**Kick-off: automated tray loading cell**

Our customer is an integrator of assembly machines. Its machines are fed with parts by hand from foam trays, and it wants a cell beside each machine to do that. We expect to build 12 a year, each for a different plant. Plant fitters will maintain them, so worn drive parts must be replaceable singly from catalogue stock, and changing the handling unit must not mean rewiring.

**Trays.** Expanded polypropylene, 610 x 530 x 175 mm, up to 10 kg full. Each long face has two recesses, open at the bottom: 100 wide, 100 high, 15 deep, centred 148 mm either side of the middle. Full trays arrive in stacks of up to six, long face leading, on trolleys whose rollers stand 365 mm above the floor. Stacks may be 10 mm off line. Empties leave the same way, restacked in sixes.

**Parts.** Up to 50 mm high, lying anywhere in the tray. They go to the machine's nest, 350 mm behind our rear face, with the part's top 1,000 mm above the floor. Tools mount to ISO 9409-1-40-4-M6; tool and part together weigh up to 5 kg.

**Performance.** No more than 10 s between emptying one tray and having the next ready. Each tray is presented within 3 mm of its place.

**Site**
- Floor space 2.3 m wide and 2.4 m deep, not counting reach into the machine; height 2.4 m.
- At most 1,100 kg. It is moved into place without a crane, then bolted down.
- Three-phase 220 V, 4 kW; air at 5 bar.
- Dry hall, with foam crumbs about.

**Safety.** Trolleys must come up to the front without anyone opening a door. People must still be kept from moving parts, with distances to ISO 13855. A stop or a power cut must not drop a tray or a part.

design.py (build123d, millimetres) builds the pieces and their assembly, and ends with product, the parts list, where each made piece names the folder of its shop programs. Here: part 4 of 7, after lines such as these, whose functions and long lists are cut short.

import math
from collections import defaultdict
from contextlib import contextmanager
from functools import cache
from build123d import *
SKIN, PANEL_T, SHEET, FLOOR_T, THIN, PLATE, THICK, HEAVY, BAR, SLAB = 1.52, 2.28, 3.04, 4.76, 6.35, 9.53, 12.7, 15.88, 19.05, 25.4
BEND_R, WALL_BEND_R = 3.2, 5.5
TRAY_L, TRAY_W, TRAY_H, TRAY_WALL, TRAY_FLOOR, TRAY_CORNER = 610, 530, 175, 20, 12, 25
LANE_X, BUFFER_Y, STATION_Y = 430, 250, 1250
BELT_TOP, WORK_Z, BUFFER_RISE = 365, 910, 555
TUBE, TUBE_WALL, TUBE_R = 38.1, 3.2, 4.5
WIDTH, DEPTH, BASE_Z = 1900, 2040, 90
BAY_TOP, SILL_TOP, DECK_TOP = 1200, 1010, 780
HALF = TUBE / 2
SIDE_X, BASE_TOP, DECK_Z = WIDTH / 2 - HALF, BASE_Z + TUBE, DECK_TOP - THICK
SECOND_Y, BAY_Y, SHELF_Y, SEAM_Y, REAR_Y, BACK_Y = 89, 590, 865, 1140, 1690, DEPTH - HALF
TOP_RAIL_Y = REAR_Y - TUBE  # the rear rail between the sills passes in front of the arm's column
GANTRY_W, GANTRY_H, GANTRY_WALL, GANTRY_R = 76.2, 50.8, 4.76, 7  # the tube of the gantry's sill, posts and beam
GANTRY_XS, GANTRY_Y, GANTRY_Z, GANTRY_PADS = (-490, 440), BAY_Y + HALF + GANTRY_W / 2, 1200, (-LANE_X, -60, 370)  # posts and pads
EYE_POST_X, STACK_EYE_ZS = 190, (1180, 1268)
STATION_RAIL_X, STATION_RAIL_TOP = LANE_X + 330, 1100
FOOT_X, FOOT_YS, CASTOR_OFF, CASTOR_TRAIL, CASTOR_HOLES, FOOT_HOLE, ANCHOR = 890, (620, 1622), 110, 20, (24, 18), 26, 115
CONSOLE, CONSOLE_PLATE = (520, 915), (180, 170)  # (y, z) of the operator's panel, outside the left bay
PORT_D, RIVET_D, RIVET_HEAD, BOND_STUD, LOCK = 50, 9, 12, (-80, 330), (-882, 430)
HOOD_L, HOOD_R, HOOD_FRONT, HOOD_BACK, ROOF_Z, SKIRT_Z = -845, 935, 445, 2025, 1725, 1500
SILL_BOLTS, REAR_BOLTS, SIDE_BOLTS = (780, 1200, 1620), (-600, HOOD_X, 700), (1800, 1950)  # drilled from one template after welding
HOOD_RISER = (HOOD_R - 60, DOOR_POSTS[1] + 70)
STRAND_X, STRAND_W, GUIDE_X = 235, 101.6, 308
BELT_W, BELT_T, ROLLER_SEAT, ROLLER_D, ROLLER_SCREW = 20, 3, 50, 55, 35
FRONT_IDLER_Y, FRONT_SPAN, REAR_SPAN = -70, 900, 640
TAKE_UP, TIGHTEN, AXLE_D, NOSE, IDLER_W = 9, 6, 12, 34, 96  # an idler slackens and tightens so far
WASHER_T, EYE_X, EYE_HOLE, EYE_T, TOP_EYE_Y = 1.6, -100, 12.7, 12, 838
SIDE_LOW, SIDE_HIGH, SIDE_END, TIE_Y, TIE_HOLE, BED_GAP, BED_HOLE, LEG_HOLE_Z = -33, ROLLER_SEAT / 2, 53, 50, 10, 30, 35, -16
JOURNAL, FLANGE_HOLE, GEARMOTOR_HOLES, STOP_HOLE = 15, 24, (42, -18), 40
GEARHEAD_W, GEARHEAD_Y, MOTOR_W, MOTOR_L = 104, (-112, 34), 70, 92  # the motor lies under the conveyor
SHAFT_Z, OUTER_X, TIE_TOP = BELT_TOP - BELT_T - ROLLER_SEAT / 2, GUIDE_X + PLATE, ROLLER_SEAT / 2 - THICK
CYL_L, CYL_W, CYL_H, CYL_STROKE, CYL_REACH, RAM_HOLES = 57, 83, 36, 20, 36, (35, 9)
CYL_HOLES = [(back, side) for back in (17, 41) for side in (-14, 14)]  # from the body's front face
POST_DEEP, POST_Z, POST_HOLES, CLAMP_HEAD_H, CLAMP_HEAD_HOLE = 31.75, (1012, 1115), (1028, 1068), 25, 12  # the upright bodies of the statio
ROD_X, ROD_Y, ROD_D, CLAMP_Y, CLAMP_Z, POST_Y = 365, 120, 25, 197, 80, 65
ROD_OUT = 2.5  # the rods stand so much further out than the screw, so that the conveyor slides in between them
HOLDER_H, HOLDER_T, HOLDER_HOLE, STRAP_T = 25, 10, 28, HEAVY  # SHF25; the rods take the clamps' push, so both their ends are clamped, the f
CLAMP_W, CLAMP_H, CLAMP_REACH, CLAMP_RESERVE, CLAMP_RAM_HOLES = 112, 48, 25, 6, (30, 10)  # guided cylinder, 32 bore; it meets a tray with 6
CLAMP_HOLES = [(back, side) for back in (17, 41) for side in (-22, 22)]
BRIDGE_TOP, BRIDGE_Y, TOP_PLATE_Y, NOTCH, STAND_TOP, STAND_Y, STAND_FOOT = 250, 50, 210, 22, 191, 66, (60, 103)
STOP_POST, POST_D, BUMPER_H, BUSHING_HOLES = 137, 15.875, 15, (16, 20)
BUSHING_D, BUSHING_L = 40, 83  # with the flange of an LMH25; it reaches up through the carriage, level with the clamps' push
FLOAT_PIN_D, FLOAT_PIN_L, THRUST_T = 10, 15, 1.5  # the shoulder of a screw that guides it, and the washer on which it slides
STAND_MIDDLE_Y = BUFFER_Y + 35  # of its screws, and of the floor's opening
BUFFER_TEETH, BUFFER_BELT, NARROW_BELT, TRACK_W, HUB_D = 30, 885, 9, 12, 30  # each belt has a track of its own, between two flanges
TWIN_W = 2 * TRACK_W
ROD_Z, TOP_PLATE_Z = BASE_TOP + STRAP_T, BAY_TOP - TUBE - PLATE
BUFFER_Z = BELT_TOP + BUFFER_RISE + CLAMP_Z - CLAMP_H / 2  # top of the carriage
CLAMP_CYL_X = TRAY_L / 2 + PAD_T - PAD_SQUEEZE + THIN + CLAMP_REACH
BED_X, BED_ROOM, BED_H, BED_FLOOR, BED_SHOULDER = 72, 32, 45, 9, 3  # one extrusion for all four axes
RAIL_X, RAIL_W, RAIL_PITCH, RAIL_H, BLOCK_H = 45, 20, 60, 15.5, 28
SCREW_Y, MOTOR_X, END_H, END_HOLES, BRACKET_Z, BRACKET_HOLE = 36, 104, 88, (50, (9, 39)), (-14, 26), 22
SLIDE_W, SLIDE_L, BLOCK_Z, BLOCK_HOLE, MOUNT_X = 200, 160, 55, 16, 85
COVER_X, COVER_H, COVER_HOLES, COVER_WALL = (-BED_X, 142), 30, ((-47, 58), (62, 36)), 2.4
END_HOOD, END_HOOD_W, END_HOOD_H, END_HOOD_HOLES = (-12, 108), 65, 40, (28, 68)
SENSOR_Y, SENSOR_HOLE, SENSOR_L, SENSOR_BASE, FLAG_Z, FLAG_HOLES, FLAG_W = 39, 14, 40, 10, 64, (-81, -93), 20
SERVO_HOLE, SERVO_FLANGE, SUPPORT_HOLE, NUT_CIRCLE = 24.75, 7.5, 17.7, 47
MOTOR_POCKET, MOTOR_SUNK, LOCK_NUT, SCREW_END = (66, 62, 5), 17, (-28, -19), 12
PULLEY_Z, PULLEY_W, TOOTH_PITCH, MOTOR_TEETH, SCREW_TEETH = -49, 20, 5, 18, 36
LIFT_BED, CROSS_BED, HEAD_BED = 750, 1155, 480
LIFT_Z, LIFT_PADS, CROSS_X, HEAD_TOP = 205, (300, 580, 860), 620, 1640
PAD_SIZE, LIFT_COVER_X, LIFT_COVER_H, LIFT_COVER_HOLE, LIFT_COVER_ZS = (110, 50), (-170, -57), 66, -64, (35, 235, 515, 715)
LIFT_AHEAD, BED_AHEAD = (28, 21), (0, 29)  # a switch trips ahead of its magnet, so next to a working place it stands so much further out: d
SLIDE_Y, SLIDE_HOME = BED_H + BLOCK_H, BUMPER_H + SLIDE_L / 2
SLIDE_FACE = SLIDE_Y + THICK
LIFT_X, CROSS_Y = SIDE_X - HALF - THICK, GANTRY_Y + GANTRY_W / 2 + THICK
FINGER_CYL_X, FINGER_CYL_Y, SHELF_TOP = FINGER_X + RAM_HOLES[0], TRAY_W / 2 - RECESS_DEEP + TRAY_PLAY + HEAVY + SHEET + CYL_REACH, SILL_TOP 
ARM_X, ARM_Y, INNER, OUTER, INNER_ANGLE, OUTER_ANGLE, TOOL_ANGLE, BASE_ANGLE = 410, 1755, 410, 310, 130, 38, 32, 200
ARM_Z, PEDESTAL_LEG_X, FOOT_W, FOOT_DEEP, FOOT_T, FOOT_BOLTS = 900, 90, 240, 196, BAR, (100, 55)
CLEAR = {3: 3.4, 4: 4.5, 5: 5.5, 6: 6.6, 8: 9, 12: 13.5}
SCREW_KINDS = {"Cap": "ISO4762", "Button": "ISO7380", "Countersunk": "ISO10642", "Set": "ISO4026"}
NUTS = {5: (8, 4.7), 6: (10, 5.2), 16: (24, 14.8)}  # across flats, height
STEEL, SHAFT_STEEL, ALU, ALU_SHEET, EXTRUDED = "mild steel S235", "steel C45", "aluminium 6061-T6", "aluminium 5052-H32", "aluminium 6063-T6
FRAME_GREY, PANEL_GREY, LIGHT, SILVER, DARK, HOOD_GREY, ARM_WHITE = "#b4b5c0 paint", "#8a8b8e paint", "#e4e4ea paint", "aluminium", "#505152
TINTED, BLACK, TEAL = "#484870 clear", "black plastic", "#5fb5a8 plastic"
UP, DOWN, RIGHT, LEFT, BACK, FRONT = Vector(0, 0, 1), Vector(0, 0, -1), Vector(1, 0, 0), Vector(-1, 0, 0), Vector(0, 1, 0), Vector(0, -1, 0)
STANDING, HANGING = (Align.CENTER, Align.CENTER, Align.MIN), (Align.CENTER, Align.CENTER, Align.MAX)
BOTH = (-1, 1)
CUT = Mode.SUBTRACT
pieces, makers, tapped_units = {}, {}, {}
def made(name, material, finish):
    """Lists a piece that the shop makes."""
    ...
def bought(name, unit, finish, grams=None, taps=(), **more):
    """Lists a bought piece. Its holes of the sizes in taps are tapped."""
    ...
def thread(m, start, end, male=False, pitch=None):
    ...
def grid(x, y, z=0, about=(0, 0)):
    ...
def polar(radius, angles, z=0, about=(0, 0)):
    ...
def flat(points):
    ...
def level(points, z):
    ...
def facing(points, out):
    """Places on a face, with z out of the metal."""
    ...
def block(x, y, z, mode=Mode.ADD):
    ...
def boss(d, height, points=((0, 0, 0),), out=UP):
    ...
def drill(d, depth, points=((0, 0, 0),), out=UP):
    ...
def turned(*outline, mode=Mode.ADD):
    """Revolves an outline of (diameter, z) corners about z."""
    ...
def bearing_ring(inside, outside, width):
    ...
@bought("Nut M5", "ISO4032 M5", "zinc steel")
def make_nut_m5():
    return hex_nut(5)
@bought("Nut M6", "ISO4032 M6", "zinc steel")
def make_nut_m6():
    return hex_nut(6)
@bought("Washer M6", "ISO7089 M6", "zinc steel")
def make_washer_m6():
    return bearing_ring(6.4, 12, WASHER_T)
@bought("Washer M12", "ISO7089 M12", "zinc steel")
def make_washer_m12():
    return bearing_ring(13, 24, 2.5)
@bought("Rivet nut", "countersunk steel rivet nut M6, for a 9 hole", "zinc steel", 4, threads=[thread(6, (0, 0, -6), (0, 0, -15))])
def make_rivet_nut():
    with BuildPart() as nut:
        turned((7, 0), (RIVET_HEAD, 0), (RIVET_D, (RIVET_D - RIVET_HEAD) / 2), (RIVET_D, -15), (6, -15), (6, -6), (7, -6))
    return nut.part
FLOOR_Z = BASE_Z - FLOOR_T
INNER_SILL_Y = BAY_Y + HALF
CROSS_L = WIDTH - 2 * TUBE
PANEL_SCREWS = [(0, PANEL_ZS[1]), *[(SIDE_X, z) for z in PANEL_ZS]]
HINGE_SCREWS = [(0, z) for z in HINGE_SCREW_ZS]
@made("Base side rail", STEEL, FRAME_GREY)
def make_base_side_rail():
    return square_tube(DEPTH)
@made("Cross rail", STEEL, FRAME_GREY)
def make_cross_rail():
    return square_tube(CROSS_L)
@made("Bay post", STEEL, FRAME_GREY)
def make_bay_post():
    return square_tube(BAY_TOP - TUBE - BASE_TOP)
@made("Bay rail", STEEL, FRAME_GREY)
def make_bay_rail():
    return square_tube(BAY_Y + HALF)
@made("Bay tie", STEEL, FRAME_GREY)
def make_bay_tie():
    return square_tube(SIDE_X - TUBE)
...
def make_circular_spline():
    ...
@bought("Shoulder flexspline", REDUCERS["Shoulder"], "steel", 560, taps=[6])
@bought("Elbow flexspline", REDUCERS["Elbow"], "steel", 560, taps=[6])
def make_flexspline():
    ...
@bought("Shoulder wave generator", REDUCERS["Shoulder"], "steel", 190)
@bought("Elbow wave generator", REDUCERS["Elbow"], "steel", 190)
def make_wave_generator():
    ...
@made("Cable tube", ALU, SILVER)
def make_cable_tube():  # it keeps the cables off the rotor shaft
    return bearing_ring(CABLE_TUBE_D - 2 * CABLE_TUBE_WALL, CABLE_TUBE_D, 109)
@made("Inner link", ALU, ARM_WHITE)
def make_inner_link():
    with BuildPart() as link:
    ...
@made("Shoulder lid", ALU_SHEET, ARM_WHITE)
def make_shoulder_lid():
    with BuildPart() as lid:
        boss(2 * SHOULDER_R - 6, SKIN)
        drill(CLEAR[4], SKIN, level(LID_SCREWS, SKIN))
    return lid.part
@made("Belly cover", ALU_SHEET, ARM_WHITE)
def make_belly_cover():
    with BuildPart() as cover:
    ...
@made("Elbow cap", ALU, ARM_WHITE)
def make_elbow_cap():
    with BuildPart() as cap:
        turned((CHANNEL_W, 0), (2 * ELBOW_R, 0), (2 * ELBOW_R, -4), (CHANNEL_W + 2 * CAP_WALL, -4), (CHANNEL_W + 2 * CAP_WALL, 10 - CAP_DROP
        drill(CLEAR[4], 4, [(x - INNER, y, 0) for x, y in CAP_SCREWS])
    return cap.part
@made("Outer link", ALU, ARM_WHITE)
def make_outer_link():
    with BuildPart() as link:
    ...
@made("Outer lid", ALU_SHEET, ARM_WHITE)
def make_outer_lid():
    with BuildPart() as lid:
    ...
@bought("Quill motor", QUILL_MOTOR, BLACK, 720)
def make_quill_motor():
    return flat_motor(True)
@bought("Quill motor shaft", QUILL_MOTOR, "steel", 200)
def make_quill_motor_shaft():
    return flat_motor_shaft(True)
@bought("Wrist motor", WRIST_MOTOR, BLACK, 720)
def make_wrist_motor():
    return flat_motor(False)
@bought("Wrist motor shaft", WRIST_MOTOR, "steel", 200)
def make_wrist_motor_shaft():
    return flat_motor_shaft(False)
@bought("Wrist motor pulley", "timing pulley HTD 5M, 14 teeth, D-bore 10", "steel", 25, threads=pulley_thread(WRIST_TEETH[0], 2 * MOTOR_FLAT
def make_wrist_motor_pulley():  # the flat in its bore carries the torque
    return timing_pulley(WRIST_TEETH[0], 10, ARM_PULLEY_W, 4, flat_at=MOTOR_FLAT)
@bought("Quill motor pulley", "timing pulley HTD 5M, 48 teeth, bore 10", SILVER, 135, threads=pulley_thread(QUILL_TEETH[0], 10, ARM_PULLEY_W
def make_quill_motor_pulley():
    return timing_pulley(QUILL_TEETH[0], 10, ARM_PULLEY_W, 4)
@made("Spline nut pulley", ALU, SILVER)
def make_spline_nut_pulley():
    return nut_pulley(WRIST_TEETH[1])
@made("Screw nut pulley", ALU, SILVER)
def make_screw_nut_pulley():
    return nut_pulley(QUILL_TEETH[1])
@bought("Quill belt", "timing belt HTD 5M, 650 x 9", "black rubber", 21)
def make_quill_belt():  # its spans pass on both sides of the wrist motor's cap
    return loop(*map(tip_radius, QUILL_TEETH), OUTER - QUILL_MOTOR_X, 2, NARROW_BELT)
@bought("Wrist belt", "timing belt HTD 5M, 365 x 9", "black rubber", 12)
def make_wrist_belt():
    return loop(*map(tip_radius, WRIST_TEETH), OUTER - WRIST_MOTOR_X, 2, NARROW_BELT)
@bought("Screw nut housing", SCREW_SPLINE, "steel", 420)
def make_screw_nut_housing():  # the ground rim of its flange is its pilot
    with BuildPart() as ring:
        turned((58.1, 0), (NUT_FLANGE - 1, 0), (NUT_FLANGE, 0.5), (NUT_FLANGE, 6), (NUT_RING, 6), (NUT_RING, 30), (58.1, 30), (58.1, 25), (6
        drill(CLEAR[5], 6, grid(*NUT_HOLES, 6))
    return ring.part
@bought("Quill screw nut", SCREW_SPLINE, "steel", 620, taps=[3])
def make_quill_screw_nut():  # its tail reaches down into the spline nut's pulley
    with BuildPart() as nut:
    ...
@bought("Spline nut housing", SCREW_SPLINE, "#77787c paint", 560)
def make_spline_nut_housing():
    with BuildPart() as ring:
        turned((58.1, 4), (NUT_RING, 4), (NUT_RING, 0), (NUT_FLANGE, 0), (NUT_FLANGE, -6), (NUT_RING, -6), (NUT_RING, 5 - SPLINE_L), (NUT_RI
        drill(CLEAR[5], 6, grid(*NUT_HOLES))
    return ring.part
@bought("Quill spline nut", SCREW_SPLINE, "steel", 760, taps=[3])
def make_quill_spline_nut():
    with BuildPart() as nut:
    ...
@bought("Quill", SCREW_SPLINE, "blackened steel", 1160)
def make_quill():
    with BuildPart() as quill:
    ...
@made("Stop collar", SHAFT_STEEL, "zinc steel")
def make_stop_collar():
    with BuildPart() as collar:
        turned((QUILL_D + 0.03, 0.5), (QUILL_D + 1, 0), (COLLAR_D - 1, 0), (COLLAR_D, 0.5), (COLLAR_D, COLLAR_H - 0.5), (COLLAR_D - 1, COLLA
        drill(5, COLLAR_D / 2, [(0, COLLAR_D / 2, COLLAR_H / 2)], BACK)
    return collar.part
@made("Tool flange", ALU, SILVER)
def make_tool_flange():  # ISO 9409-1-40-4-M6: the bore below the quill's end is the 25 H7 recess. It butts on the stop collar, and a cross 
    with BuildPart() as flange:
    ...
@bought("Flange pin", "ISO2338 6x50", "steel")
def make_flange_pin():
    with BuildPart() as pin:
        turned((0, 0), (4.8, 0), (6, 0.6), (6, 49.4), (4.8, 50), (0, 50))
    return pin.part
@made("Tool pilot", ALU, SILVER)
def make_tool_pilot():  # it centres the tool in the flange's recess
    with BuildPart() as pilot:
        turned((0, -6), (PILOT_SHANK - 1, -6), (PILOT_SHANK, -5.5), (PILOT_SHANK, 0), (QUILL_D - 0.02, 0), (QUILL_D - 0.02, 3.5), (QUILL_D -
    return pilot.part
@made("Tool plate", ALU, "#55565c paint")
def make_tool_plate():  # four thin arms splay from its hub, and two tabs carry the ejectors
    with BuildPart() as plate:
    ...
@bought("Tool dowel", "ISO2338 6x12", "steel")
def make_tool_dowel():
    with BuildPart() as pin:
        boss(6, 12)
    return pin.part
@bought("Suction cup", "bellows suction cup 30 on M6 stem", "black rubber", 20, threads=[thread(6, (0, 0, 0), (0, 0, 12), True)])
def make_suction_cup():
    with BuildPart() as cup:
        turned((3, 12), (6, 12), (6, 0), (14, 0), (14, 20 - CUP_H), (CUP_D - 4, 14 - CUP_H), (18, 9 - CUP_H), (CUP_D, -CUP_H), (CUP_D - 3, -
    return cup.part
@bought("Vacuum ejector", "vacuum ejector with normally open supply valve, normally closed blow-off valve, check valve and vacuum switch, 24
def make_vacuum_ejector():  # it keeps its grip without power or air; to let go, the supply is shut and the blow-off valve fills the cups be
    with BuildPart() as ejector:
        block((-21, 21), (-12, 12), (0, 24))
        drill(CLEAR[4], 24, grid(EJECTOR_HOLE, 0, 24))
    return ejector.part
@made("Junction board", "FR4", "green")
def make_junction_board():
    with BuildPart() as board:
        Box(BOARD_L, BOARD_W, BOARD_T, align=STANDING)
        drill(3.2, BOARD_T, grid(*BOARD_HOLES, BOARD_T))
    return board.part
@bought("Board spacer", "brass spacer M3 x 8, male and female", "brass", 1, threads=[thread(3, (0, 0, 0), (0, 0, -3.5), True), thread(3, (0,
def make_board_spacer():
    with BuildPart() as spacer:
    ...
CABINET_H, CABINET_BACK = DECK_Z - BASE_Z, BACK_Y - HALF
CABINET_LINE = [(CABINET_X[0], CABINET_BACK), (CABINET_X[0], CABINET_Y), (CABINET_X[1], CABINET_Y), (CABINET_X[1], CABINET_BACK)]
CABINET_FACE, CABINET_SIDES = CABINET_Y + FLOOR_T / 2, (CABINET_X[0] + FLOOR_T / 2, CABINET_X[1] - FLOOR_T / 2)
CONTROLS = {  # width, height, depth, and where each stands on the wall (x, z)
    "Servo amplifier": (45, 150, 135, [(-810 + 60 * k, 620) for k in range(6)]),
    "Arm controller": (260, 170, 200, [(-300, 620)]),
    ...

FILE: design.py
OUTSIDE = {  # the air's parts stay out of the cabinet: the manifold on its front (x, z), the two others on its left wall (y, z)
    "Valve manifold": (120, 80, 60, [(-668, 275)]),
    "Air unit": (45, 140, 60, [(1960, 275)]),
    "Dump valve": (45, 90, 60, [(1810, 275)]),
    "Operator panel": (160, 120, 60, [CONSOLE]),
}
DEVICES = CONTROLS | OUTSIDE
CABLE_PORTS, ENTRY_PITCH = [(-700, 170), (-500, 170), (-300, 170), (-120, 170)], 8
EARTH_STUD = (-850, 250)
INLET, ISOLATOR = (1890, 200), (1890, 500)  # (y, z) in the left wall: the mains, and the main switch
HOST_GLANDS = [(1960, 680), (1900, 680)]  # in the left wall: the dock switch, and the host machine's guard circuit
ISOLATOR_D, ISOLATOR_HOLE = 48, 24
FAN, FAN_HOLE, ARM_GLANDS = (1885, 290), 52.5, [(1978, 610), (1978, 570)]  # in the right wall
CAM_Y, CAM_T, CAM_R = CABINET_BACK - 11, 4, 32  # the door's lock catches in a slot in the left wall


def control_screws(name):
    return [(0, s * (DEVICES[name][1] / 2 + 7)) for s in BOTH]


def wall_screws(*names):
    return [(u, z + dz) for name in names for u, z in DEVICES[name][3] for _, dz in control_screws(name)]


@made("Cabinet wall", STEEL, PANEL_GREY)
def make_cabinet_wall():
    with BuildPart() as wall:
        add(bent_strip(CABINET_LINE, FLOOR_T, WALL_BEND_R, CABINET_H))
        drill(4, FLOOR_T, [(x, CABINET_FACE, z - BASE_Z) for x, z in wall_screws(*CONTROLS, "Valve manifold")], BACK)
        drill(4, FLOOR_T, [(CABINET_SIDES[0], y, z - BASE_Z) for y, z in wall_screws("Air unit", "Dump valve")], RIGHT)
        drill(PORT_D, FLOOR_T, [(x, CABINET_FACE, z - BASE_Z) for x, z in CABLE_PORTS], BACK)
        drill(CLEAR[6], FLOOR_T, [(EARTH_STUD[0], CABINET_FACE, EARTH_STUD[1] - BASE_Z)], BACK)
        drill(20.5, FLOOR_T, [(CABINET_SIDES[0], y, z - BASE_Z) for y, z in (INLET, *HOST_GLANDS)], RIGHT)
        drill(20.5, FLOOR_T, [(CABINET_SIDES[1], y, z - BASE_Z) for y, z in ARM_GLANDS], LEFT)
        with BuildSketch(Plane.YZ.offset(CABINET_SIDES[0])):
            with Locations((CAM_Y + CAM_T - 3, LOCK[1] - BASE_Z)):
                RectangleRounded(6, 2 * CAM_R, 1)
        extrude(amount=-FLOOR_T, mode=CUT)
        drill(PORT_D, FLOOR_T, [(CABINET_SIDES[0], ISOLATOR[0], ISOLATOR[1] - BASE_Z)], RIGHT)
        drill(4, FLOOR_T, [(CABINET_SIDES[0], y, z - BASE_Z) for y, z, _ in grid(ISOLATOR_HOLE, ISOLATOR_HOLE, about=ISOLATOR)], RIGHT)
        drill(116, FLOOR_T, [(CABINET_SIDES[1], FAN[0], FAN[1] - BASE_Z)], LEFT)
        drill(4, FLOOR_T, [(CABINET_SIDES[1], y, z - BASE_Z) for y, z, _ in grid(FAN_HOLE, FAN_HOLE, about=FAN)], LEFT)
    return wall.part


def control_box(name):
    """It stands on z = 0, on two lugs."""
    width, height, depth, _ = DEVICES[name]
    with BuildPart() as box:
        Box(width, height, depth, align=STANDING)
        Box(20, height + 28, 3, align=STANDING)
        drill(CLEAR[4], 3, level(control_screws(name), 3))
    return box.part


@bought("Servo amplifier", "servo drive 200 V 400 W, 2.8 A, 9 A peak, EtherCAT, with mains filter, 24 V control supply, brake output, braking chopper and safe torque off", BLACK, 900)
def make_servo_amplifier():
    return control_box("Servo amplifier")

@bought("Braking resistor", "braking resistor 50 ohm, 100 W, 2 kJ a pulse, in an aluminium case with thermal switch", SILVER, 380)
def make_braking_resistor():  # one for each upright axis: a loaded lift gives back 450 J on its way down
    return control_box("Braking resistor")


@bought("Arm controller", "robot controller 2 kVA with four servo drives, 200 V 400 W, 9 A peak each, with 24 V control supply and safe torque off", DARK, 6000)
def make_arm_controller():
    return control_box("Arm controller")


@bought("Main breaker", "circuit breaker, 3 poles, 220 V 20 A", "white plastic", 380)
def make_main_breaker():
    return control_box("Main breaker")


@bought("Branch breakers", "seven two-pole circuit breakers on a busbar, 220 V: six of 6 A and one of 10 A", "white plastic", 1700)
def make_branch_breakers():
    return control_box("Branch breakers")


@bought("Contactor", "safety contactor, 3 poles and mirror contact, 25 A, coil 24 V", "grey plastic", 400)
def make_contactor():
    return control_box("Contactor")


@bought("Power supply", "power supply 220 V to 24 V 40 A, 960 W, fused", SILVER, 1900)
def make_power_supply():
    return control_box("Power supply")


@bought("Circuit protector", "electronic fuse 24 V, eight channels of 1 to 16 A", "grey plastic", 250)
def make_circuit_protector():
    return control_box("Circuit protector")


@bought("Safety relay", "configurable two-channel safety relay 24 V, SIL 2, with 28 inputs, monitored reset, and instant and delayed outputs", "#e8d020 plastic", 400)
def make_safety_relay():
    return control_box("Safety relay")


@bought("PLC", "PLC 24 V with EtherCAT master, 64 inputs and 32 outputs", BLACK, 800)
def make_plc():
    return control_box("PLC")


@bought("Conveyor driver", "brushless motor driver, four channels, 24 V 4 A each", BLACK, 500)
def make_conveyor_driver():
    return control_box("Conveyor driver")


@bought("Valve manifold", "manifold with five 5/3 solenoid valves, 24 V", SILVER, 700)
def make_valve_manifold():
    return control_box("Valve manifold")


@bought("Air unit", "air filter and regulator with lockable shut-off valve, drain and pressure switch, 5 bar", "grey plastic", 450)
def make_air_unit():
    return control_box("Air unit")


@bought("Dump valve", "monitored safety exhaust and soft-start valve, open when not energised, 24 V", SILVER, 480)
def make_dump_valve():
    return control_box("Dump valve")


PANEL_UNIT = "control station 24 V: emergency stop, key mode switch, and buttons for start, reset and each bay's load request"
PANEL_STOP = (-45, 0, OUTSIDE["Operator panel"][2])


@bought("Operator panel", PANEL_UNIT, "grey plastic", 650)
def make_operator_panel():
    with BuildPart() as panel:
        add(control_box("Operator panel"))
        boss(28, 8, [(x, y, PANEL_STOP[2]) for x, y in [*flat(grid(18, 36, about=(37, 0))), (37, 0)]])
    return panel.part


@bought("Panel stop head", PANEL_UNIT, "#d02010 plastic", 15)
def make_panel_stop_head():
    with BuildPart() as head:
        turned((0, 0), (28, 0), (28, 12), (40, 12), (40, 20), (30, 24), (0, 24))
    return head.part


CAM_LOCK = "quarter-turn cabinet lock with key insert, long barrel and spring detent, for a 22.5 hole"
BARREL = DEPTH + PANEL_T - CAM_Y - CAM_T - 0.05


@bought("Lock barrel", CAM_LOCK, "zinc steel", 70, threads=[thread(22, (0, 0, 0), (0, 0, -16), True, 1.5)])
def make_lock_barrel():  # z out of the door
    with BuildPart() as barrel:
        turned((14.1, 4), (26, 4), (28, 2), (28, 0), (22, 0), (22, -16), (20, -16), (20, -BARREL), (10.1, -BARREL), (10.1, -4), (14.1, -4))
        with BuildSketch():  # its ends stop the spindle's lug
            Circle(9)
            with Locations((4, 4)):
                Rectangle(10, 10, mode=Mode.INTERSECT)
        extrude(amount=-4, mode=CUT)
    return barrel.part


@bought("Lock spindle", CAM_LOCK, "zinc steel", 30, taps=[5])
def make_lock_spindle():
    with BuildPart() as spindle:
        turned((0, -BARREL - 0.05), (10, -BARREL - 0.05), (10, -3.95), (14, -3.95), (14, -1), (0, -1))
        block((0, 8.8), (-1, 1), (-3.95, -1))
        block((-4, 4), (-4, 4), (-1, 3))
        block((-3.5, 3.5), (-3.5, 3.5), (-BARREL, -BARREL - CAM_T))
        drill(5, 18, [(0, 0, -BARREL - CAM_T)], DOWN)
    return spindle.part


@bought("Lock cam", "cam 32 x 4 for a cabinet lock, with square hole", "zinc steel", 18)
def make_lock_cam():
    with BuildPart() as cam:
        with BuildSketch():
            with Locations(((CAM_R - 9) / 2, 0)):
                SlotOverall(CAM_R + 9, 18)
            Rectangle(7.05, 7.05, mode=CUT)
        extrude(amount=-CAM_T)
    return cam.part


@bought("Lock nut", "lock nut M22 x 1.5", "zinc steel", 8, threads=[thread(22, (0, 0, 0), (0, 0, 5), pitch=1.5)])
def make_lock_nut():
    return bearing_ring(22, 30, 5)


MAIN_SWITCH = "load-break main switch, 3 poles and earth terminal, 220 V 25 A, with lockable rotary handle"


@bought("Isolator", MAIN_SWITCH, "#f4e010 plastic", 160)
def make_isolator():  # its front plate lies on the wall at z = 0
    with BuildPart() as switch:
        with BuildSketch():
            RectangleRounded(64, 64, 5)
        extrude(amount=7)
        boss(ISOLATOR_D, 55, out=DOWN)
        drill(CLEAR[4], 7, grid(ISOLATOR_HOLE, ISOLATOR_HOLE, 7))
    return switch.part


@bought("Isolator handle", MAIN_SWITCH, "#d02010 plastic", 30)
def make_isolator_handle():
    with BuildPart() as handle:
        boss(44, 10, [(0, 0, 7)])
        block((-7, 7), (-21, 21), (17, 32))
    return handle.part


@bought("Cabinet fan", "fan 120 x 25, 24 V 5 W, with finger guards and filter", BLACK, 220)
def make_cabinet_fan():  # it blows in, and the air leaves by the door's vents; rotor and frame as one
    with BuildPart() as fan:
        with BuildSketch():
            RectangleRounded(120, 120, 6)
            Circle(57, mode=CUT)
            for r in (50, 41, 32):
                Circle(r)
                Circle(r - 2, mode=CUT)
            Circle(23)
            Rectangle(116, 4)
            Rectangle(4, 116)
        extrude(amount=25)
        drill(CLEAR[4], 25, grid(FAN_HOLE, FAN_HOLE, 25))
    return fan.part


@bought("Earth stud", "brass earth stud M6 x 20 with serrated head", "brass", 8, threads=[thread(6, (0, 0, 0), (0, 0, -20), True)])
def make_earth_stud():  # the lugs lie between its two nuts
    with BuildPart() as stud:
        with BuildSketch():
            RegularPolygon(5, 6, major_radius=False)
        extrude(amount=4)
        boss(6, 20, out=DOWN)
    return stud.part


def grommet(wall, bore):
    with BuildPart() as ring:
        turned((bore, 2), (PORT_D + 4, 2), (PORT_D + 4, 0), (PORT_D, 0), (PORT_D, -wall), (PORT_D + 4, -wall), (PORT_D + 4, -wall - 2), (bore, -wall - 2))
    return ring.part


def entry(n):
    """The place of the nth cable in an entry plate."""
    return ENTRY_PITCH * (n % 4 - 1.5), ENTRY_PITCH * (n // 4 - 1.5)


@bought("Cable entry", "rubber membrane entry plate IP54 for sixteen cables of 4 to 7, for a 50 hole in 5 mm plate", "black rubber", 20, material="rubber")
def make_cable_entry():  # a thin membrane closes each way until a cable pierces it; they are not drawn
    with BuildPart() as plate:
        add(grommet(FLOOR_T, 0))
        drill(7.2, FLOOR_T + 4, [(*entry(n), 2) for n in range(16)])
    return plate.part


@bought("Deck grommet", "rubber cable grommet for a 50 hole in 13 mm plate", "black rubber", 22, material="rubber")
def make_deck_grommet():
    return grommet(THICK, PORT_D - 8)


@bought("Inlet gland", "cable gland M20 with strain relief", "grey plastic", 15, threads=[thread(20, (0, 0, 0), (0, 0, -12), True, 1.5)])
def make_inlet_gland():
    with BuildPart() as gland:
        turned((12, -12), (20, -12), (20, 0), (26, 0), (26, 5), (23, 5), (23, 18), (18, 23), (12, 23))
    return gland.part


@bought("Gland nut", "lock nut M20 x 1.5", "grey plastic", 3, threads=[thread(20, (0, 0, 0), (0, 0, 5), pitch=1.5)])
def make_gland_nut():
    return bearing_ring(20, 28, 5)


# ---------------------------------------------------------------- places, joints and order of assembly

at, bodies = defaultdict(list), defaultdict(list, frame=[])
joins, joints, couples, stops, drives, tools, order = [], [], [], [], [], [], []
frames, benches, weldment, plugs = [Location()], [order], [], {}
HERE = Location()


def point(p):
    return [round(v, 3) for v in (frames[-1] * Pos(Vector(p))).position]


def heading(way):
    return [round(v, 5) for v in (frames[-1] * Pos(way)).position - frames[-1].position]


def lying(origin, x, z):
    return Location(Plane(Vector(origin), x_dir=x, z_dir=z))


@contextmanager
def within(place, absolute=False):
    """What follows is placed in this frame."""
    frames.append(place if absolute else frames[-1] * place)
    yield
    frames.pop()


def step(copies, way, travel, **how):
    benches[-1].append({"put": copies, **(how if "in_place" in how or "path" in how else {"from": heading(way), "travel": travel, **how})})
    return copies


@contextmanager
def group(name, way, travel, **how):
    """What follows is built on the bench, and then put in as one."""
    benches.append([])
    yield
    built = benches.pop()
    benches[-1].append({"group": name, "steps": built})
    step(["@" + name], way, travel, **how)


def path(*moves):
    return [[round(v * move.length, 2) for v in heading(move.normalized())] for move in moves]


def copy_of(name, body, place):
    at[name].append(frames[-1] * place)
    bodies[body].append(f"{name}-{len(at[name])}")
    return bodies[body][-1]


def put(name, body, place=HERE, way=UP, travel=60, **how):
    return step([copy_of(name, body, place)], way, travel, **how)[0]


def put_each(name, body, places, way=UP, travel=60):
    return step([copy_of(name, body, place) for place in places], way, travel)


def put_unit(place, way, travel, *parts):
    """The parts of one bought unit: (name, body), or (name, body, its own place)."""
    return step([copy_of(name, body, place * own[0] if own else place) for name, body, *own in parts], way, travel)

def screws(kind, m, length, body, points, out=UP, travel=None, lock="thread lock", then=()):
    """then: further moves, until they are clear of what is there."""
    name = f"{kind} screw M{m}x{length}" + f", {lock}" * (kind != "Button" or m > 5)  # the small button heads hold covers and light fittings
    pieces[name] = {"bought": f"{SCREW_KINDS[kind]} M{m}x{length}", "finish": "zinc steel" if kind == "Button" else "blackened steel"}
    how = {"path": path(out * (length + 2), *then)} if then else {}
    return step([copy_of(name, body, place) for place in facing(points, out)], out, travel or length + 2, **how)


def nuts(m, body, points, out=UP, travel=20):
    put_each(f"Nut M{m}", body, facing(points, out), out, travel)


def rivet_nuts(wall, points, out=UP):
    joins.extend([nut, wall, "crimp"] for nut in put_each("Rivet nut", "frame", facing(points, out), out, 17))  # they are set with a pulling tool


def screws_on_plastic(length, body, points, travel=None):
    put_each("Wide washer", body, [Pos(p) for p in points], UP, 10)
    screws("Cap", 6, length, body, [Vector(p) + UP * WASHER_T for p in points], travel=travel)


def plug(name, body, place, out):
    """Where a cable or hose ends, and the way in which it leaves."""
    plugs[name] = body, Vector(point(place)), Vector(heading(out))


def joint(name, kind, on, axis, origin=(0, 0, 0), **more):
    """Each joint moves the body of its own name."""
    joints.append({"name": name, "type": kind, "on": on, "moves": name, "at": point(origin), "axis": heading(axis), **more})


def between_stops(name, on, axis, origin, low, high, **more):
    """A slide. low, high: where it ends, and the two copies that meet there."""
    joint(name, "slide", on, axis, origin, range=[round(low[0], 2), round(high[0], 2)], **more)
    stops.extend({"joint": name, "at": round(end, 2), "between": list(pair)} for end, *pair in (low, high))


def weld(name, place, way=UP, travel=50):
    """MIG fillet welds to each member that it meets."""
    member, box = put(name, "frame", place, way, travel), makers[name]().bounding_box()
    corners = [point((place * Pos(corner)).position) for corner in (box.min, box.max)]
    span = [sorted(ends) for ends in zip(*corners)]
    for other, its in weldment:
        shared = sorted(min(a[1], b[1]) - max(a[0], b[0]) for a, b in zip(span, its))
        if abs(shared[0]) < 0.01 and shared[1] > 4:
            joins.append([member, other, "weld"])
    weldment.append((member, span))
    return member


def along_x(x, y, z):
    return lying((x, y, z), BACK, RIGHT)


def along_y(x, y, z):
    return lying((x, y, z), RIGHT, BACK)


def turned_if(back):
    return Rot(0, 0, 180 if back else 0)


def foot_turn(s, k):
    """The front pads point inward, where their castors can swivel."""
    return Rot(0, 0, 180 if k else 90 * s)


LANES = {"left": -1, "right": 1}


def build_frame():
    weld("Front floor", Pos(0, 0, FLOOR_Z))
    weld("Rear floor", Pos(0, 0, FLOOR_Z))
    for s in BOTH:
        weld("Base side rail", along_y(s * SIDE_X, 0, BASE_Z + HALF))
    for y in (HALF, SECOND_Y, BAY_Y, SEAM_Y, REAR_Y, BACK_Y):
        weld("Cross rail", along_x(-CROSS_L / 2, y, BASE_Z + HALF))
    for s in BOTH:
        for k, y in enumerate(FOOT_YS):
            weld("Foot pad", Pos(s * FOOT_X, y, FLOOR_Z - THICK) * foot_turn(s, k), DOWN)
    for lane in BOTH:
        for s in BOTH:
            for y in (SECOND_Y, BAY_Y):
                weld("Conveyor leg", along_x(lane * LANE_X + s * (OUTER_X + WASHER_T + PLATE / 2) - PLATE / 2, y, BASE_TOP))
            with within(Pos(lane * LANE_X + s * ROD_X, BUFFER_Y)):
                weld("Rod strap", Pos(s * ROD_OUT, 0, BASE_TOP))
                for t in BOTH:
                    weld("Bridge leg", lying((0, t * BRIDGE_Y + PLATE / 2, ROD_Z), RIGHT, FRONT))
                weld("Bridge plate", Pos(0, 0, BRIDGE_TOP - THICK))
    for x in (-SIDE_X, 0, SIDE_X):
        for y in (HALF, BAY_Y):
            weld("Bay post", Pos(x, y, BASE_TOP))
        weld("Bay rail", along_y(x, 0, BAY_TOP - HALF))
    weld("Middle top plate", Pos(0, BUFFER_Y, TOP_PLATE_Z), DOWN)
    for s in BOTH:
        weld("Outer top plate", Pos(s * (LANE_X + ROD_X), BUFFER_Y, TOP_PLATE_Z) * turned_if(s < 0), DOWN)
        weld("Bay tie", along_x(HALF if s > 0 else HALF - SIDE_X, BAY_Y, SILL_TOP - HALF), BACK)
        for y in (SHELF_Y, STATION_Y, REAR_Y):
            weld("Side post", Pos(s * SIDE_X, y, BASE_TOP))
        weld("Right sill" if s > 0 else "Left sill", along_y(s * SIDE_X, INNER_SILL_Y, SILL_TOP - HALF))
        for z in LIFT_PADS:
            weld("Axis pad", lying((s * LIFT_X, STATION_Y, z), BACK, RIGHT * s), LEFT * s)
    weld("Console plate", along_x(-WIDTH / 2 - FLOOR_T, *CONSOLE), LEFT)
    weld("Cross rail", along_x(-CROSS_L / 2, TOP_RAIL_Y, SILL_TOP - HALF))
    weld("Inner sill", along_y(HOOD_L, INNER_SILL_Y, SILL_TOP - HALF))
    bearers = [weld("Gantry sill", along_x(HOOD_L + HALF, GANTRY_Y, SILL_TOP - GANTRY_H / 2)), weld("Upper rail", along_x(HOOD_L + HALF, SHELF_Y, SILL_TOP - HALF))]
    for s in BOTH:
        weld("Finger shelf", Pos(LANE_X, STATION_Y, SHELF_TOP - PLATE) * turned_if(s < 0), DOWN)
    for x in GANTRY_XS:
        weld("Gantry post", lying((x, GANTRY_Y, SILL_TOP), BACK, UP))
    for y in (SHELF_Y, TOP_RAIL_Y):
        weld("Station rail post", Pos(STATION_RAIL_X, y, SILL_TOP))
    shelf = put("Gantry shelf", "frame", Pos(0, 0, SILL_TOP), UP, 260)
    joins.extend([shelf, bearer, "weld"] for bearer in bearers)
    weld("Station rail", along_y(STATION_RAIL_X, SHELF_Y - HALF, STATION_RAIL_TOP - HALF))
    weld("Gantry beam", along_x(GANTRY_XS[0] - GANTRY_H / 2, GANTRY_Y, GANTRY_Z))
    for s in BOTH:
        weld("Eye post", Pos(s * EYE_POST_X, BAY_Y, SILL_TOP), FRONT)
    for x in GANTRY_PADS:
        weld("Axis pad", lying((x, CROSS_Y, GANTRY_Z), UP, FRONT), BACK)
    corner, middle = weld("Corner post", Pos(SIDE_X, BACK_Y, BASE_TOP)), weld("Hinge post", Pos(0, BACK_Y, BASE_TOP))
    for x in (-SIDE_X, ARM_X):
        weld("Deck post", Pos(x, BACK_Y, BASE_TOP))
    for s in BOTH:
        weld("Deck side rail", along_y(s * SIDE_X, REAR_Y + HALF, DECK_Z - HALF))
    weld("Deck front post", Pos(ARM_X, REAR_Y + TUBE, BASE_Z))
    for y in (REAR_Y + TUBE, BACK_Y):
        weld("Cross rail", along_x(-CROSS_L / 2, y, DECK_Z - HALF))
    joins.append([put("Cabinet wall", "frame", Pos(0, 0, BASE_Z), UP, CABINET_H + 10), "Rear floor-1", "weld"])
    deck = weld("Deck", Pos(0, 0, DECK_Z), BACK, 400)
    for s in BOTH:
        weld("Pedestal leg", lying((ARM_X + s * PEDESTAL_LEG_X, ARM_Y, DECK_TOP), BACK, UP))
    weld("Pedestal plate", Pos(ARM_X, ARM_Y, ARM_Z - THICK), BACK, 200)
    for post, x in ((middle, 0), (corner, SIDE_X)):
        rivet_nuts(post, [(x, DEPTH, z) for u, z in PANEL_SCREWS + HINGE_SCREWS if u == x], BACK)
    for sill, x in (("Inner sill-1", HOOD_L), ("Right sill-1", HOOD_R)):
        rivet_nuts(sill, [(x, y, SILL_TOP) for y in SILL_BOLTS])
    rivet_nuts("Front floor-1", [p for s in BOTH for p in grid(*STAND_FOOT, BASE_Z, (s * LANE_X, STAND_MIDDLE_Y))])
    joins.append([put("Deck grommet", "frame", Pos(*HOOD_RISER, DECK_TOP), UP, 20), deck, "snap"])


def fit_feet():
    for s in BOTH:
        for k, y in enumerate(FOOT_YS):
            with within(Pos(s * FOOT_X, y) * foot_turn(s, k)):
                under = FLOOR_Z - THICK
                castor = [("Castor fork", "frame"), ("Castor wheel", "frame")] if k else [("Swivel fork", "frame"), ("Swivel wheel", "frame", Pos(0, CASTOR_TRAIL))]
                put_unit(Pos(0, CASTOR_OFF, under), DOWN, 20, *castor)
                screws("Button", 6, 16, "frame", grid(*CASTOR_HOLES, under - 4, (0, CASTOR_OFF)), DOWN)
                with group(f"foot {s} {k}", DOWN, 40):
                    put("Anchor plate", "frame")
                    put("Levelling foot", "frame", Pos(0, 0, PLATE))
                    screws("Cap", 6, 16, "frame", grid(FOOT_HOLE, 0, PLATE + 8))
                    put("Foot nut", "frame", Pos(0, 0, under - NUTS[16][1]))


def set_pulley(name, body, place, m, length, flat_at, z, way):
    with within(place):
        pulley = put(name, body, way=way, travel=45)
        screws("Set", m, length, body, [(0, flat_at + length, z)], BACK)
    return pulley


def fit_servo(on, motor, wall, length, way, travel):
    """Its face lies at z = 0, against a wall with slots or holes."""
    servo = put_unit(HERE, way, travel, ("Servo motor", on), ("Servo shaft", motor))
    put("Motor key", motor, way=RIGHT, travel=6)
    screws("Cap", 5, length, on, grid(SERVO_HOLE, SERVO_HOLE, -SERVO_FLANGE), DOWN)
    nuts(5, on, grid(SERVO_HOLE, SERVO_HOLE, wall))
    return servo


def fit_photo_eye(name, on, place, cable_at, out):
    with within(place):
        put("Photo-eye", on, travel=15)
        screws("Cap", 3, 16, on, grid(EYE_HOLE, 0, EYE_T))
        plug(name, on, (*cable_at, EYE_T / 2), out)


def fit_cylinder(place, on, ram, kind="Cylinder", drawn_in=0):
    height, holes, screw = (CYL_H, CYL_HOLES, 40) if kind == "Cylinder" else (CLAMP_H, CLAMP_HOLES, 55)
    with within(place):
        count = sum(key[0] == ram for key in plugs)
        plug((ram, count), on, (8 - CYL_L, 0, height), UP)
        plug((ram + " switches", count), on, (18 - CYL_L, 0, height), UP)
        parts = put_unit(HERE, UP, height + 4, (f"{kind} body", on), (f"{kind} ram", ram, Pos(-drawn_in, 0)))
        screws("Cap", 5, screw, on, [(-back, side, height - 5.5) for back, side in holes])
    return parts


def air_slide(name, on, place, parts, newtons, shuts=RIGHT, reserve=0, height=CYL_H):
    """newtons: what 5 bar gives as it shuts."""
    with within(place):
        between_stops(name, on, shuts, (0, 0, height / 2), (reserve - CYL_STROKE, *parts), (reserve, *parts))
    drives.append({"joint": name, "by": parts, "rated": round(0.73 * newtons), "peak": newtons, "speed": 100, "brake": True})  # its brake is a lock valve, which traps the air


def on_ram(place, reach=CYL_REACH, height=CYL_H):
    """A ram's face, with z along its push and y up."""
    origin, push = (place * Pos(reach, 0, height / 2)).position, (place * Pos(RIGHT)).position - place.position
    return lying(origin, UP.cross(push), push)


TWIN_Z = BRIDGE_TOP + PULLEY_Z + PULLEY_W - TWIN_W


def build_buffer_side(name, track):
    """One side of a buffer lift, at +x of the lane's middle. For the upper track, its pulley is turned over."""
    spindle, clamp = name + " screw", name + " clamp"
    keyway, hub = (FRONT, DOWN) if track else (BACK, UP)
    with within(Pos(ROD_X, 0)):
        put_unit(Pos(0, 0, BRIDGE_TOP), UP, 30, ("Support housing", "frame"), ("Support rings", spindle))
        screws("Cap", 5, 25, "frame", grid(SUPPORT_HOLE, SUPPORT_HOLE, BRIDGE_TOP + 15))
        with group(name + " carriage", LEFT, 0, path=path(UP * 78, LEFT * 150)):
            track_z, flange = BUFFER_Z - THICK - THRUST_T, BUFFER_Z - THICK - 8
            screw, nut = put_unit(HERE, UP, 10, ("Buffer ball screw", spindle, lying((0, 0, BRIDGE_TOP), keyway, UP)), ("Ball nut", name, lying((0, 0, track_z - THICK), BACK, UP)))
            put("Nut plate", name, Pos(0, 0, track_z - THICK), UP, 250)
            screws("Cap", 6, 20, name, level(BUFFER_NUT_SCREWS, track_z - THICK - 10), DOWN)
            put_each("Thrust washer", name, [Pos(p) for p in level(FLOAT_PINS, track_z)], UP, 10)
            carriage = put("Buffer carriage", name, Pos(0, 0, BUFFER_Z), UP, 250)
            put_each("Shoulder screw, thread lock", name, [Pos(p) for p in level(FLOAT_PINS, track_z)], UP, 30)
            put_each("Ball bushing", name, [Pos(p) for p in level(RODS, flange)], DOWN, BUSHING_L)
            screws("Cap", 5, 20, name, level(BUSHING_SCREWS, flange), DOWN, 80)
            places = [Pos(CLAMP_CYL_X - ROD_X, y, BUFFER_Z) * Rot(0, 0, 180) for y in (-CLAMP_Y, 0, CLAMP_Y)]
            parts = [fit_cylinder(place, name, clamp, "Clamp cylinder") for place in places[::2]]
            with within(on_ram(places[1], CLAMP_REACH, CLAMP_H)):
                bar = put("Clamp bar", clamp, travel=20)
                screws("Countersunk", 5, 12, clamp, CLAMP_SCREWS)
                pads = put_each("Clamp pad", clamp, [Pos(x, 0, THIN) for x in CLAMP_XS], UP, 10)
                joins.extend([pad, bar, "glue"] for pad in pads)  # two-part polyurethane adhesive on abraded faces, because the stack hangs on it
        top, bumpers = TOP_PLATE_Z + PLATE, []
        for z, way, t in ((BRIDGE_TOP, UP, THICK), (TOP_PLATE_Z, DOWN, PLATE)):
            with within(lying((0, POST_Y, z), RIGHT, way)):
                with group(f"{name} stop {len(bumpers) + 1}", LEFT, 0, path=path(LEFT * 150) if way == UP else path(RIGHT * 60, UP * 200)):
                    put("Stop post", "frame")
                    bumpers.append(put("Bumper", "frame", Pos(0, 0, STOP_POST), travel=15))
                screws("Cap", 6, 20, "frame", [(0, 0, -t)], DOWN)
        put_unit(Pos(0, 0, top) * Rot(0, 0, 90), UP, 30, ("Bearing flange", "frame"), ("Flange bearing ring", spindle))
        screws("Button", 6, 20, "frame", grid(0, FLANGE_HOLE, top + 11))
        way_in = UP * 250, LEFT * 150  # from the lane, over the conveyor's legs
        feet = [put("Rod holder", "frame", Pos(p), path=path(*way_in)) for p in level(RODS, ROD_Z)]
        screws("Button", 6, 20, "frame", holder_screws(ROD_OUT, ROD_Z + HOLDER_T), then=way_in)
        rods = put_each("Guide rod", "frame", [Pos(p) for p in level(RODS, ROD_Z)], UP, ROD_L)
        holders = put_each("Rod holder", "frame", [Pos(p) for p in level(RODS, top)], UP, 30)
        screws("Button", 6, 20, "frame", holder_screws(ROD_OUT, top + HOLDER_T))
        joins.extend([holder, rod, "clamp"] for holder, rod in zip(feet + holders, 2 * rods))
        put("Screw key", spindle, lying((0, 0, BRIDGE_TOP), keyway, UP), path=path(keyway * 10, LEFT * 120))
        seat = lying((0, 0, TWIN_Z + track * TWIN_W), keyway, hub)
        pulley = put("Buffer pulley", spindle, seat, path=path(DOWN * 30, LEFT * 80))
        with within(seat):
            screws("Set", 5, 8, spindle, [(0, SCREW_END / 2 + 8, HUB_SCREW_Z)], BACK, 230)
        reach = STOP_POST + BUMPER_H
        between_stops(name, "frame", UP, (*RODS[1], BUFFER_Z), (BRIDGE_TOP + reach + THICK - BUFFER_Z, carriage, bumpers[0]), (TOP_PLATE_Z - reach - BUFFER_Z, carriage, bumpers[1]))
        joint(spindle, "hinge", "frame", UP, (0, 0, BRIDGE_TOP))
        air_slide(clamp, name, places[0], parts[0], 2 * 402, reserve=CLAMP_RESERVE, height=CLAMP_H)
    return screw, nut, pulley, pads[0]


def build_buffer(lane):
    name, other, motor = f"{lane} buffer", f"{lane} buffer twin", f"{lane} buffer motor"
    with within(Pos(LANES[lane] * LANE_X, BUFFER_Y)):
        with within(Pos(0, STAND_BACK)), group(motor + " stand", UP, 200):
            put("Motor stand", "frame", along_x(-STAND_W / 2, 0, BASE_Z))
            with within(Pos(0, 0, STAND_TOP - SHEET)):
                servo = fit_servo("frame", motor, SHEET, 16, DOWN, 130)
            twin = set_pulley("Twin pulley", motor, Pos(0, 0, TWIN_Z), 5, 12, 7, TRACK_W / 2, UP)
        screws("Button", 6, 16, "frame", grid(*STAND_FOOT, BASE_Z + SHEET, (0, STAND_MIDDLE_Y - BUFFER_Y)))
        sides, belts = [], []
        for k, side in enumerate((name, other)):
            with within(turned_if(k)):
                sides.append(build_buffer_side(side, k))
                track = Pos(ROD_X, 0, TWIN_Z + k * TRACK_W + (TRACK_W - NARROW_BELT) / 2) * Rot(0, 0, 180 + BOTH[k] * BUFFER_SLANT)
                belts.append(put("Buffer belt", "frame", track, in_place="wound"))  # endless: it is slipped over the pulleys
        joint(motor, "hinge", "frame", UP, (0, STAND_BACK, STAND_TOP))
        plug(motor, "frame", (36, STAND_BACK, STAND_TOP - SHEET - 88), UP)
    (screw, nut, pulley, pad), (far_screw, far_nut, far_pulley, _) = sides
    couples.extend([{"follows": name + " screw", "drive": name, "ratio": -36, "between": [screw, nut], "unit": True},
                    {"follows": motor, "drive": name + " screw", "between": [twin, pulley], "belt": belts[0]},
                    {"follows": other + " screw", "drive": motor, "between": [far_pulley, twin], "belt": belts[1]},
                    {"follows": other, "drive": other + " screw", "ratio": -1 / 36, "between": [far_nut, far_screw], "unit": True}])
    tools.append({"on": pad, "at": [LANES[lane] * LANE_X + TRAY_L / 2, BUFFER_Y + CLAMP_Y, BUFFER_Z + CLAMP_H / 2], "payload_kg": 30})
    drives.append({"joint": name, "by": servo, "rated": 700, "peak": 2000, "speed": 200, "brake": True})


def fit_gearmotor(name, on, span, side, *moves):
    with within(lying((side * OUTER_X, span, 0), BACK * side, RIGHT * side)):
        motor = step([copy_of("Gearmotor case", on, HERE), copy_of("Gearmotor sleeve", name, HERE)], UP, 0, path=path(*moves))
        screws("Cap", 6, 55, on, level(GEARMOTOR_SCREWS, GEARHEAD_X), then=moves[1:])
        screws("Set", 5, 8, name, [(0, JOURNAL / 2 + 7, DRIVE_END - 4.5)], BACK)
        plug(name, on, (0, MOTOR_Y, GEARMOTOR_X - MOTOR_L), DOWN)
    drives.append({"joint": name, "by": motor, "rated": 6.8, "peak": 10, "speed": 450})


def fit_idler(name, on, s):
    with within(lying((s * STRAND_X, 0, 0), BACK * s, RIGHT * s)):
        joint(name, "hinge", on, DOWN * s)
        return step([copy_of("Idler axle", on, HERE), copy_of("Idler roller", name, HERE)], UP, 0, path=path(UP * s * 12, BACK * 70))[1]


def build_conveyor(name, on, kind, span, legs, side, *moves):
    idlers, cheek_x = [f"{name} idler {k}" for k in (1, 2)], STRAND_X - STRAND_W / 2 - PLATE / 2
    with group(name + " unit", UP, 0, path=path(*moves)):
        put(f"{kind} conveyor side", on, along_x(-OUTER_X, 0, 0))
        ties = tie_places(span)
        put_each("Conveyor tie", on, [Pos(0, y, TIE_Z) * turned_if(k) for k, y in enumerate(ties)], RIGHT)
        with within(Pos(0, ties[kind == "Rear"], TIE_Z) * turned_if(kind == "Rear")):
            fit_photo_eye(name + " eye", on, lying((EYE_X, HALF, 0), LEFT, BACK), (16, 7), RIGHT)
        screws("Button", 6, 20, on, [p for y in ties for p in grid(0, TIE_HOLE, TIE_Z, (-OUTER_X, y))], LEFT)
        put_each(f"{kind} belt bed", on, [Pos(s * STRAND_X, sum(ties) / 2, TIE_TOP) * turned_if(s < 0) for s in BOTH])
        screws("Countersunk", 6, 25, on, [p for y in ties for p in grid(STRAND_X - BED_HOLE, 0, TIE_TOP + THICK, (0, y))])
        wheels = [fit_idler(idlers[0], on, -1)]
        for s in BOTH:
            put(f"{kind} strand cheek", on, along_x(s * cheek_x - PLATE / 2, 0, 0), path=path(LEFT * s * 12, UP * 60))
            screws("Button", 5, 20, on, [(s * (cheek_x - PLATE / 2), sum(ties) / 2 + y, TIE_TOP + THICK / 2) for y in cheek_screws(span)], LEFT * s)
        wheels.append(fit_idler(idlers[1], on, 1))
        laggings = []
        with group(name + " shaft", RIGHT, 0, path=path(RIGHT * 68, UP * 80)):
            shaft = put("Drive shaft", name, lying((0, span, 0), BACK * side, RIGHT * side))
            for s in BOTH:
                place = lying((s * STRAND_X, span, 0), BACK * s, RIGHT * s)
                roller = set_pulley("Conveyor roller", name, place, 6, 16, SHAFT_FLAT, ROLLER_SCREW, UP)
                laggings.append(put("Roller lagging", name, place, in_place="wound"))
                joins.append([laggings[-1], roller, "glue"])
        belts = [put(f"{kind} conveyor belt", on, along_x(s * STRAND_X - BELT_W / 2, 0, 0), in_place="wound") for s in BOTH]  # laid round and spliced
        put(f"{kind} conveyor side", on, along_x(GUIDE_X, 0, 0), RIGHT, 80)
        screws("Button", 6, 20, on, [p for y in ties for p in grid(0, TIE_HOLE, TIE_Z, (OUTER_X, y))], RIGHT)
        screws("Cap", 5, 40, on, [(s * (STRAND_X + x), -NOSE, 0) for s in BOTH for x in AXLE_SCREWS], FRONT)  # they tighten and track each belt
        for s in BOTH:
            with within(lying((s * OUTER_X, span, 0), BACK, RIGHT * s)):
                joins.append([put_unit(HERE, UP, 80, ("Bearing flange", on), ("Flange bearing ring", name))[1], shaft, "press"])
                screws("Button", 6, 20, on, grid(FLANGE_HOLE, 0, 11))
        joint(name, "hinge", on, LEFT, (0, span, 0))
        if kind == "Rear":
            put("Stack stop", on, Pos(0, ties[1] + 8, TIE_TOP))
            screws_on_plastic(55, on, grid(STOP_HOLE, 0, TIE_TOP + 40, (0, ties[1] + 8)))
            fit_gearmotor(name, on, span, side, UP * 100)
    if kind == "Front":  # with its motor on, it would not pass between the guide rods
        fit_gearmotor(name, on, span, side, UP * 42, RIGHT * 200)
    for s in BOTH:
        put_each("Washer M6", on, facing([(s * OUTER_X, y, LEG_HOLE_Z) for y in legs], RIGHT * s), UP, 70)  # shims take up the width between the legs
        screws("Cap", 6, 20, on, [(s * GUIDE_X, y, LEG_HOLE_Z) for y in legs], LEFT * s, 200)
        put(f"{kind} guide strip", on, Pos(s * GUIDE_X, span / 2, SIDE_HIGH) * turned_if(s < 0), UP, 20)
        screws("Button", 4, 25, on, [(s * (GUIDE_X + PLATE / 2), y, SIDE_HIGH + HEAVY) for y in guide_screws(span)])
    couples.extend({"follows": idler, "drive": name, "between": [wheel, lagging], "belt": belt} for idler, wheel, lagging, belt in zip(idlers, wheels, laggings, belts))


def fit_sensors(name, on, places):
    """places: each one's seat, and the way in which that faces."""
    for k, (place, out) in enumerate(places):
        with within(lying(place, UP, out)):
            put("Limit sensor", on, travel=15)
            screws("Cap", 3, 16, on, grid(SENSOR_HOLE, 0, SENSOR_BASE))
            plug((name + " limit", k), on, (0, -15, 11), FRONT)

def build_axis(name, on, kind, length, z, load, **more):
    """A ball screw axis with its carriage at z. load fits what the carriage bears."""
    cross, spindle, motor = kind == "Cross", name + " screw", name + " motor"
    lead, fold, cover_screws = (20, CROSS_FOLD, CROSS_COVER_SCREWS) if cross else (10, 0, COVER_HOLES)
    put(f"{kind} bed", on)
    put_each("Cross guide rail" if cross else f"{kind} rail", on, [Pos(p) for p in grid(RAIL_X, 0, 0, (0, BED_H))], BACK, 20)
    screws("Cap", 5, 16, on, [(s * RAIL_X, BED_H + RAIL_H - 8.5, h) for s in BOTH for h in rail_holes(length)], BACK)
    for dz in (BLOCK_Z, -BLOCK_Z):
        put_each("Guide block", name, [Pos(p) for p in grid(RAIL_X, 0, z + dz, (0, BED_H))], DOWN, z + dz + 25)
    with group(name + " spindle", BACK, 100):
        screw, nut = put_unit(Pos(0, SCREW_Y), UP, 10, (f"{kind} ball screw", spindle), ("Cross ball nut" if cross else "Ball nut", name, Pos(0, 0, z + BRACKET_Z[0])))
        put("Nut bracket", name, Pos(0, SCREW_Y, z), UP, length - z + 40)
        screws("Cap", 6, 20, name, polar(NUT_CIRCLE / 2, NUT_ANGLES, z + BRACKET_Z[0] - 10, (0, SCREW_Y)), DOWN)
        with group(name + " drive end", DOWN, 60):
            put("Cross end plate" if cross else "Drive end plate", on)
            put_unit(Pos(0, SCREW_Y), UP, 30, ("Support housing", on), ("Support rings", spindle))
            screws("Cap", 5, 25, on, grid(SUPPORT_HOLE, SUPPORT_HOLE, 15, (0, SCREW_Y)))
            near = put("Bumper", on, Pos(0, BUMPER_Y), travel=15)
    screws("Cap", 6, 30, on, level(END_SCREWS, SUNK - SLAB), DOWN)
    with group(name + " idle end", UP, 30):
        plate = put("Idle end plate", on, Pos(0, 0, length))
        outer, _ = put_unit(Pos(0, SCREW_Y, length), DOWN, 15, ("End bearing outer ring", on), ("End bearing inner ring", spindle))
        far = put("Bumper", on, lying((0, BUMPER_Y, length), RIGHT, DOWN), DOWN, 15)
    screws("Cap", 6, 16, on, level(END_SCREWS, length + THICK - SUNK))
    clip = put("Circlip", spindle, Pos(0, SCREW_Y, length + 9 + END_FLOAT), UP, 10)
    carriage = put("Carriage plate", name, Pos(0, SLIDE_Y, z), BACK, 30)
    screws("Cap", 5, 14, name, [(x, SLIDE_FACE - 5, z + dz) for x, dz in BLOCK_SCREWS], BACK)
    screws("Cap", 6, 16, name, [(x, SLIDE_FACE - SUNK, z + dz) for x, dz in BRACKET_SCREWS], BACK)
    between_stops(name, on, UP, (RAIL_X, BED_H, z), (SLIDE_HOME - z, carriage, near), (length - SLIDE_HOME - z, carriage, far), **more)
    put(f"{kind} lid", on, Pos(0, END_H), BACK, 20)
    screws("Button", 4, 10, on, lid_screws(length, END_H + PANEL_T), BACK)
    with within(Pos(0, SLIDE_FACE, z)):
        load()
    with within(motor_place(fold)):
        with within(lying((0, 0, -MOTOR_SUNK), RIGHT, DOWN)):
            servo = fit_servo(on, motor, SLAB - MOTOR_SUNK, 25, DOWN, 50)
        small = set_pulley("Motor pulley", motor, lying((0, 0, PULLEY_Z + PULLEY_W), RIGHT, DOWN), 4, 4, 7, PULLEY_W / 2, UP)
        plug(motor, on, (42, 0, 103 - MOTOR_SUNK), RIGHT)
        joint(motor, "hinge", on, UP)
    put("Screw key", spindle, Pos(0, SCREW_Y), RIGHT, 6)
    large = set_pulley("Screw pulley", spindle, Pos(0, SCREW_Y, PULLEY_Z), 5, 16, SCREW_END / 2, PULLEY_W / 2, DOWN)
    belt = put("Cross belt" if cross else "Axis belt", on, Pos(0, SCREW_Y, PULLEY_Z + 2.5) * Rot(0, 0, fold), in_place="wound")  # endless: it goes on with the motor slid in
    put("Cross belt cover" if cross else "Belt cover", on, Pos(0, 0, -SLAB), DOWN, 35)
    screws("Cap", 4, 40, on, level(cover_screws, -SLAB - COVER_H), DOWN, lock="nylon patch")  # a liquid lock would crack the cover
    if kind == "Lift":
        with within(Pos(0, 0, z + FLAG_Z)):
            put("Magnet arm", name, Pos(0, 0, -FLAG_W / 2), LEFT, 40)
            screws("Button", 4, 12, name, [(x, SLIDE_Y - SHEET, 0) for x in FLAG_HOLES], FRONT)
            put_each("Switch magnet", name, facing([(FLAG_X, MAGNET_Y, 0)], LEFT), LEFT, 15)
        put("Lift cover", on, way=FRONT, travel=80)
        screws("Button", 4, 10, on, [(LIFT_COVER_HOLE, -SHEET, h) for h in LIFT_COVER_ZS], FRONT)
        fit_sensors(name, on, LIFT_SENSORS)
    else:
        put_each("Switch magnet", name, facing([(FLAG_HOLES[0], SLIDE_Y, z - FLAG_Z)], FRONT), FRONT, 15)
        fit_sensors(name, on, [((-BED_X, SENSOR_Y, h), LEFT) for h in sensor_places(length, -FLAG_Z, BED_AHEAD)])
    if cross:
        put("End hood", on, Pos(BED_X, 0), RIGHT, 20)
        screws("Cap", 4, 16, on, [(BED_X + 8, END_HOOD_Y, h) for h in END_HOOD_HOLES], RIGHT, 50, lock="nylon patch")
    joins.extend([[outer, plate, "glue"], [clip, screw, "snap"]])
    joint(spindle, "hinge", on, UP, (0, SCREW_Y, 0))
    couples.extend([{"follows": spindle, "drive": name, "ratio": -360 / lead, "between": [screw, nut], "unit": True},
                    {"follows": motor, "drive": spindle, "between": [small, large], "belt": belt}])
    drives.append({"joint": name, "by": servo, "rated": 14000 / lead, "peak": 30000 / lead, "speed": 25 * lead, "brake": True})


def bolt_to_carriage(body, length=25):
    screws("Cap", 6, length, body, [(x, -THICK, z) for x, z in MOUNT_SCREWS], FRONT)


LIFT_RISE, HEAD_LIFT = {"left": WORK_Z - 2 * TRAY_H - BELT_TOP, "right": 0}, POST_Z[1] + CLAMP_HEAD_H + 10 - WORK_Z  # the head lifts a tray over the station's clamps


def build_lift(lane):
    name, s = f"{lane} lift", LANES[lane]

    def forks():
        put_each("Fork arm", name, [along_x(t * MOUNT_X, 0, 0) for t in BOTH], BACK)
        bolt_to_carriage(name)

    with within(lying((s * LIFT_X, STATION_Y, LIFT_Z), BACK * s, UP)):
        with group(name + " column", BACK, 200 if s > 0 else 130):  # the right one passes the station's rail
            build_axis(name, "frame", "Lift", LIFT_BED, FORK_Z - LIFT_Z + LIFT_RISE[lane], forks)
        screws("Cap", 8, 25, "frame", [(t * RAIL_X, -THICK, z) for t in BOTH for z in LIFT_MOUNTS], FRONT)
    with within(Pos(s * LANE_X, REAR_IDLER_Y, SHAFT_Z + LIFT_RISE[lane])):
        build_conveyor(f"{lane} rear conveyor", name, "Rear", REAR_SPAN, REAR_LEGS, -s, UP * 330, LEFT * (750 if s > 0 else 10))
    tools.append({"on": f"Rear belt bed-{len(at['Rear belt bed'])}", "at": [s * LANE_X + STRAND_X, STATION_Y, BELT_TOP + LIFT_RISE[lane] - BELT_T], "payload_kg": 60})
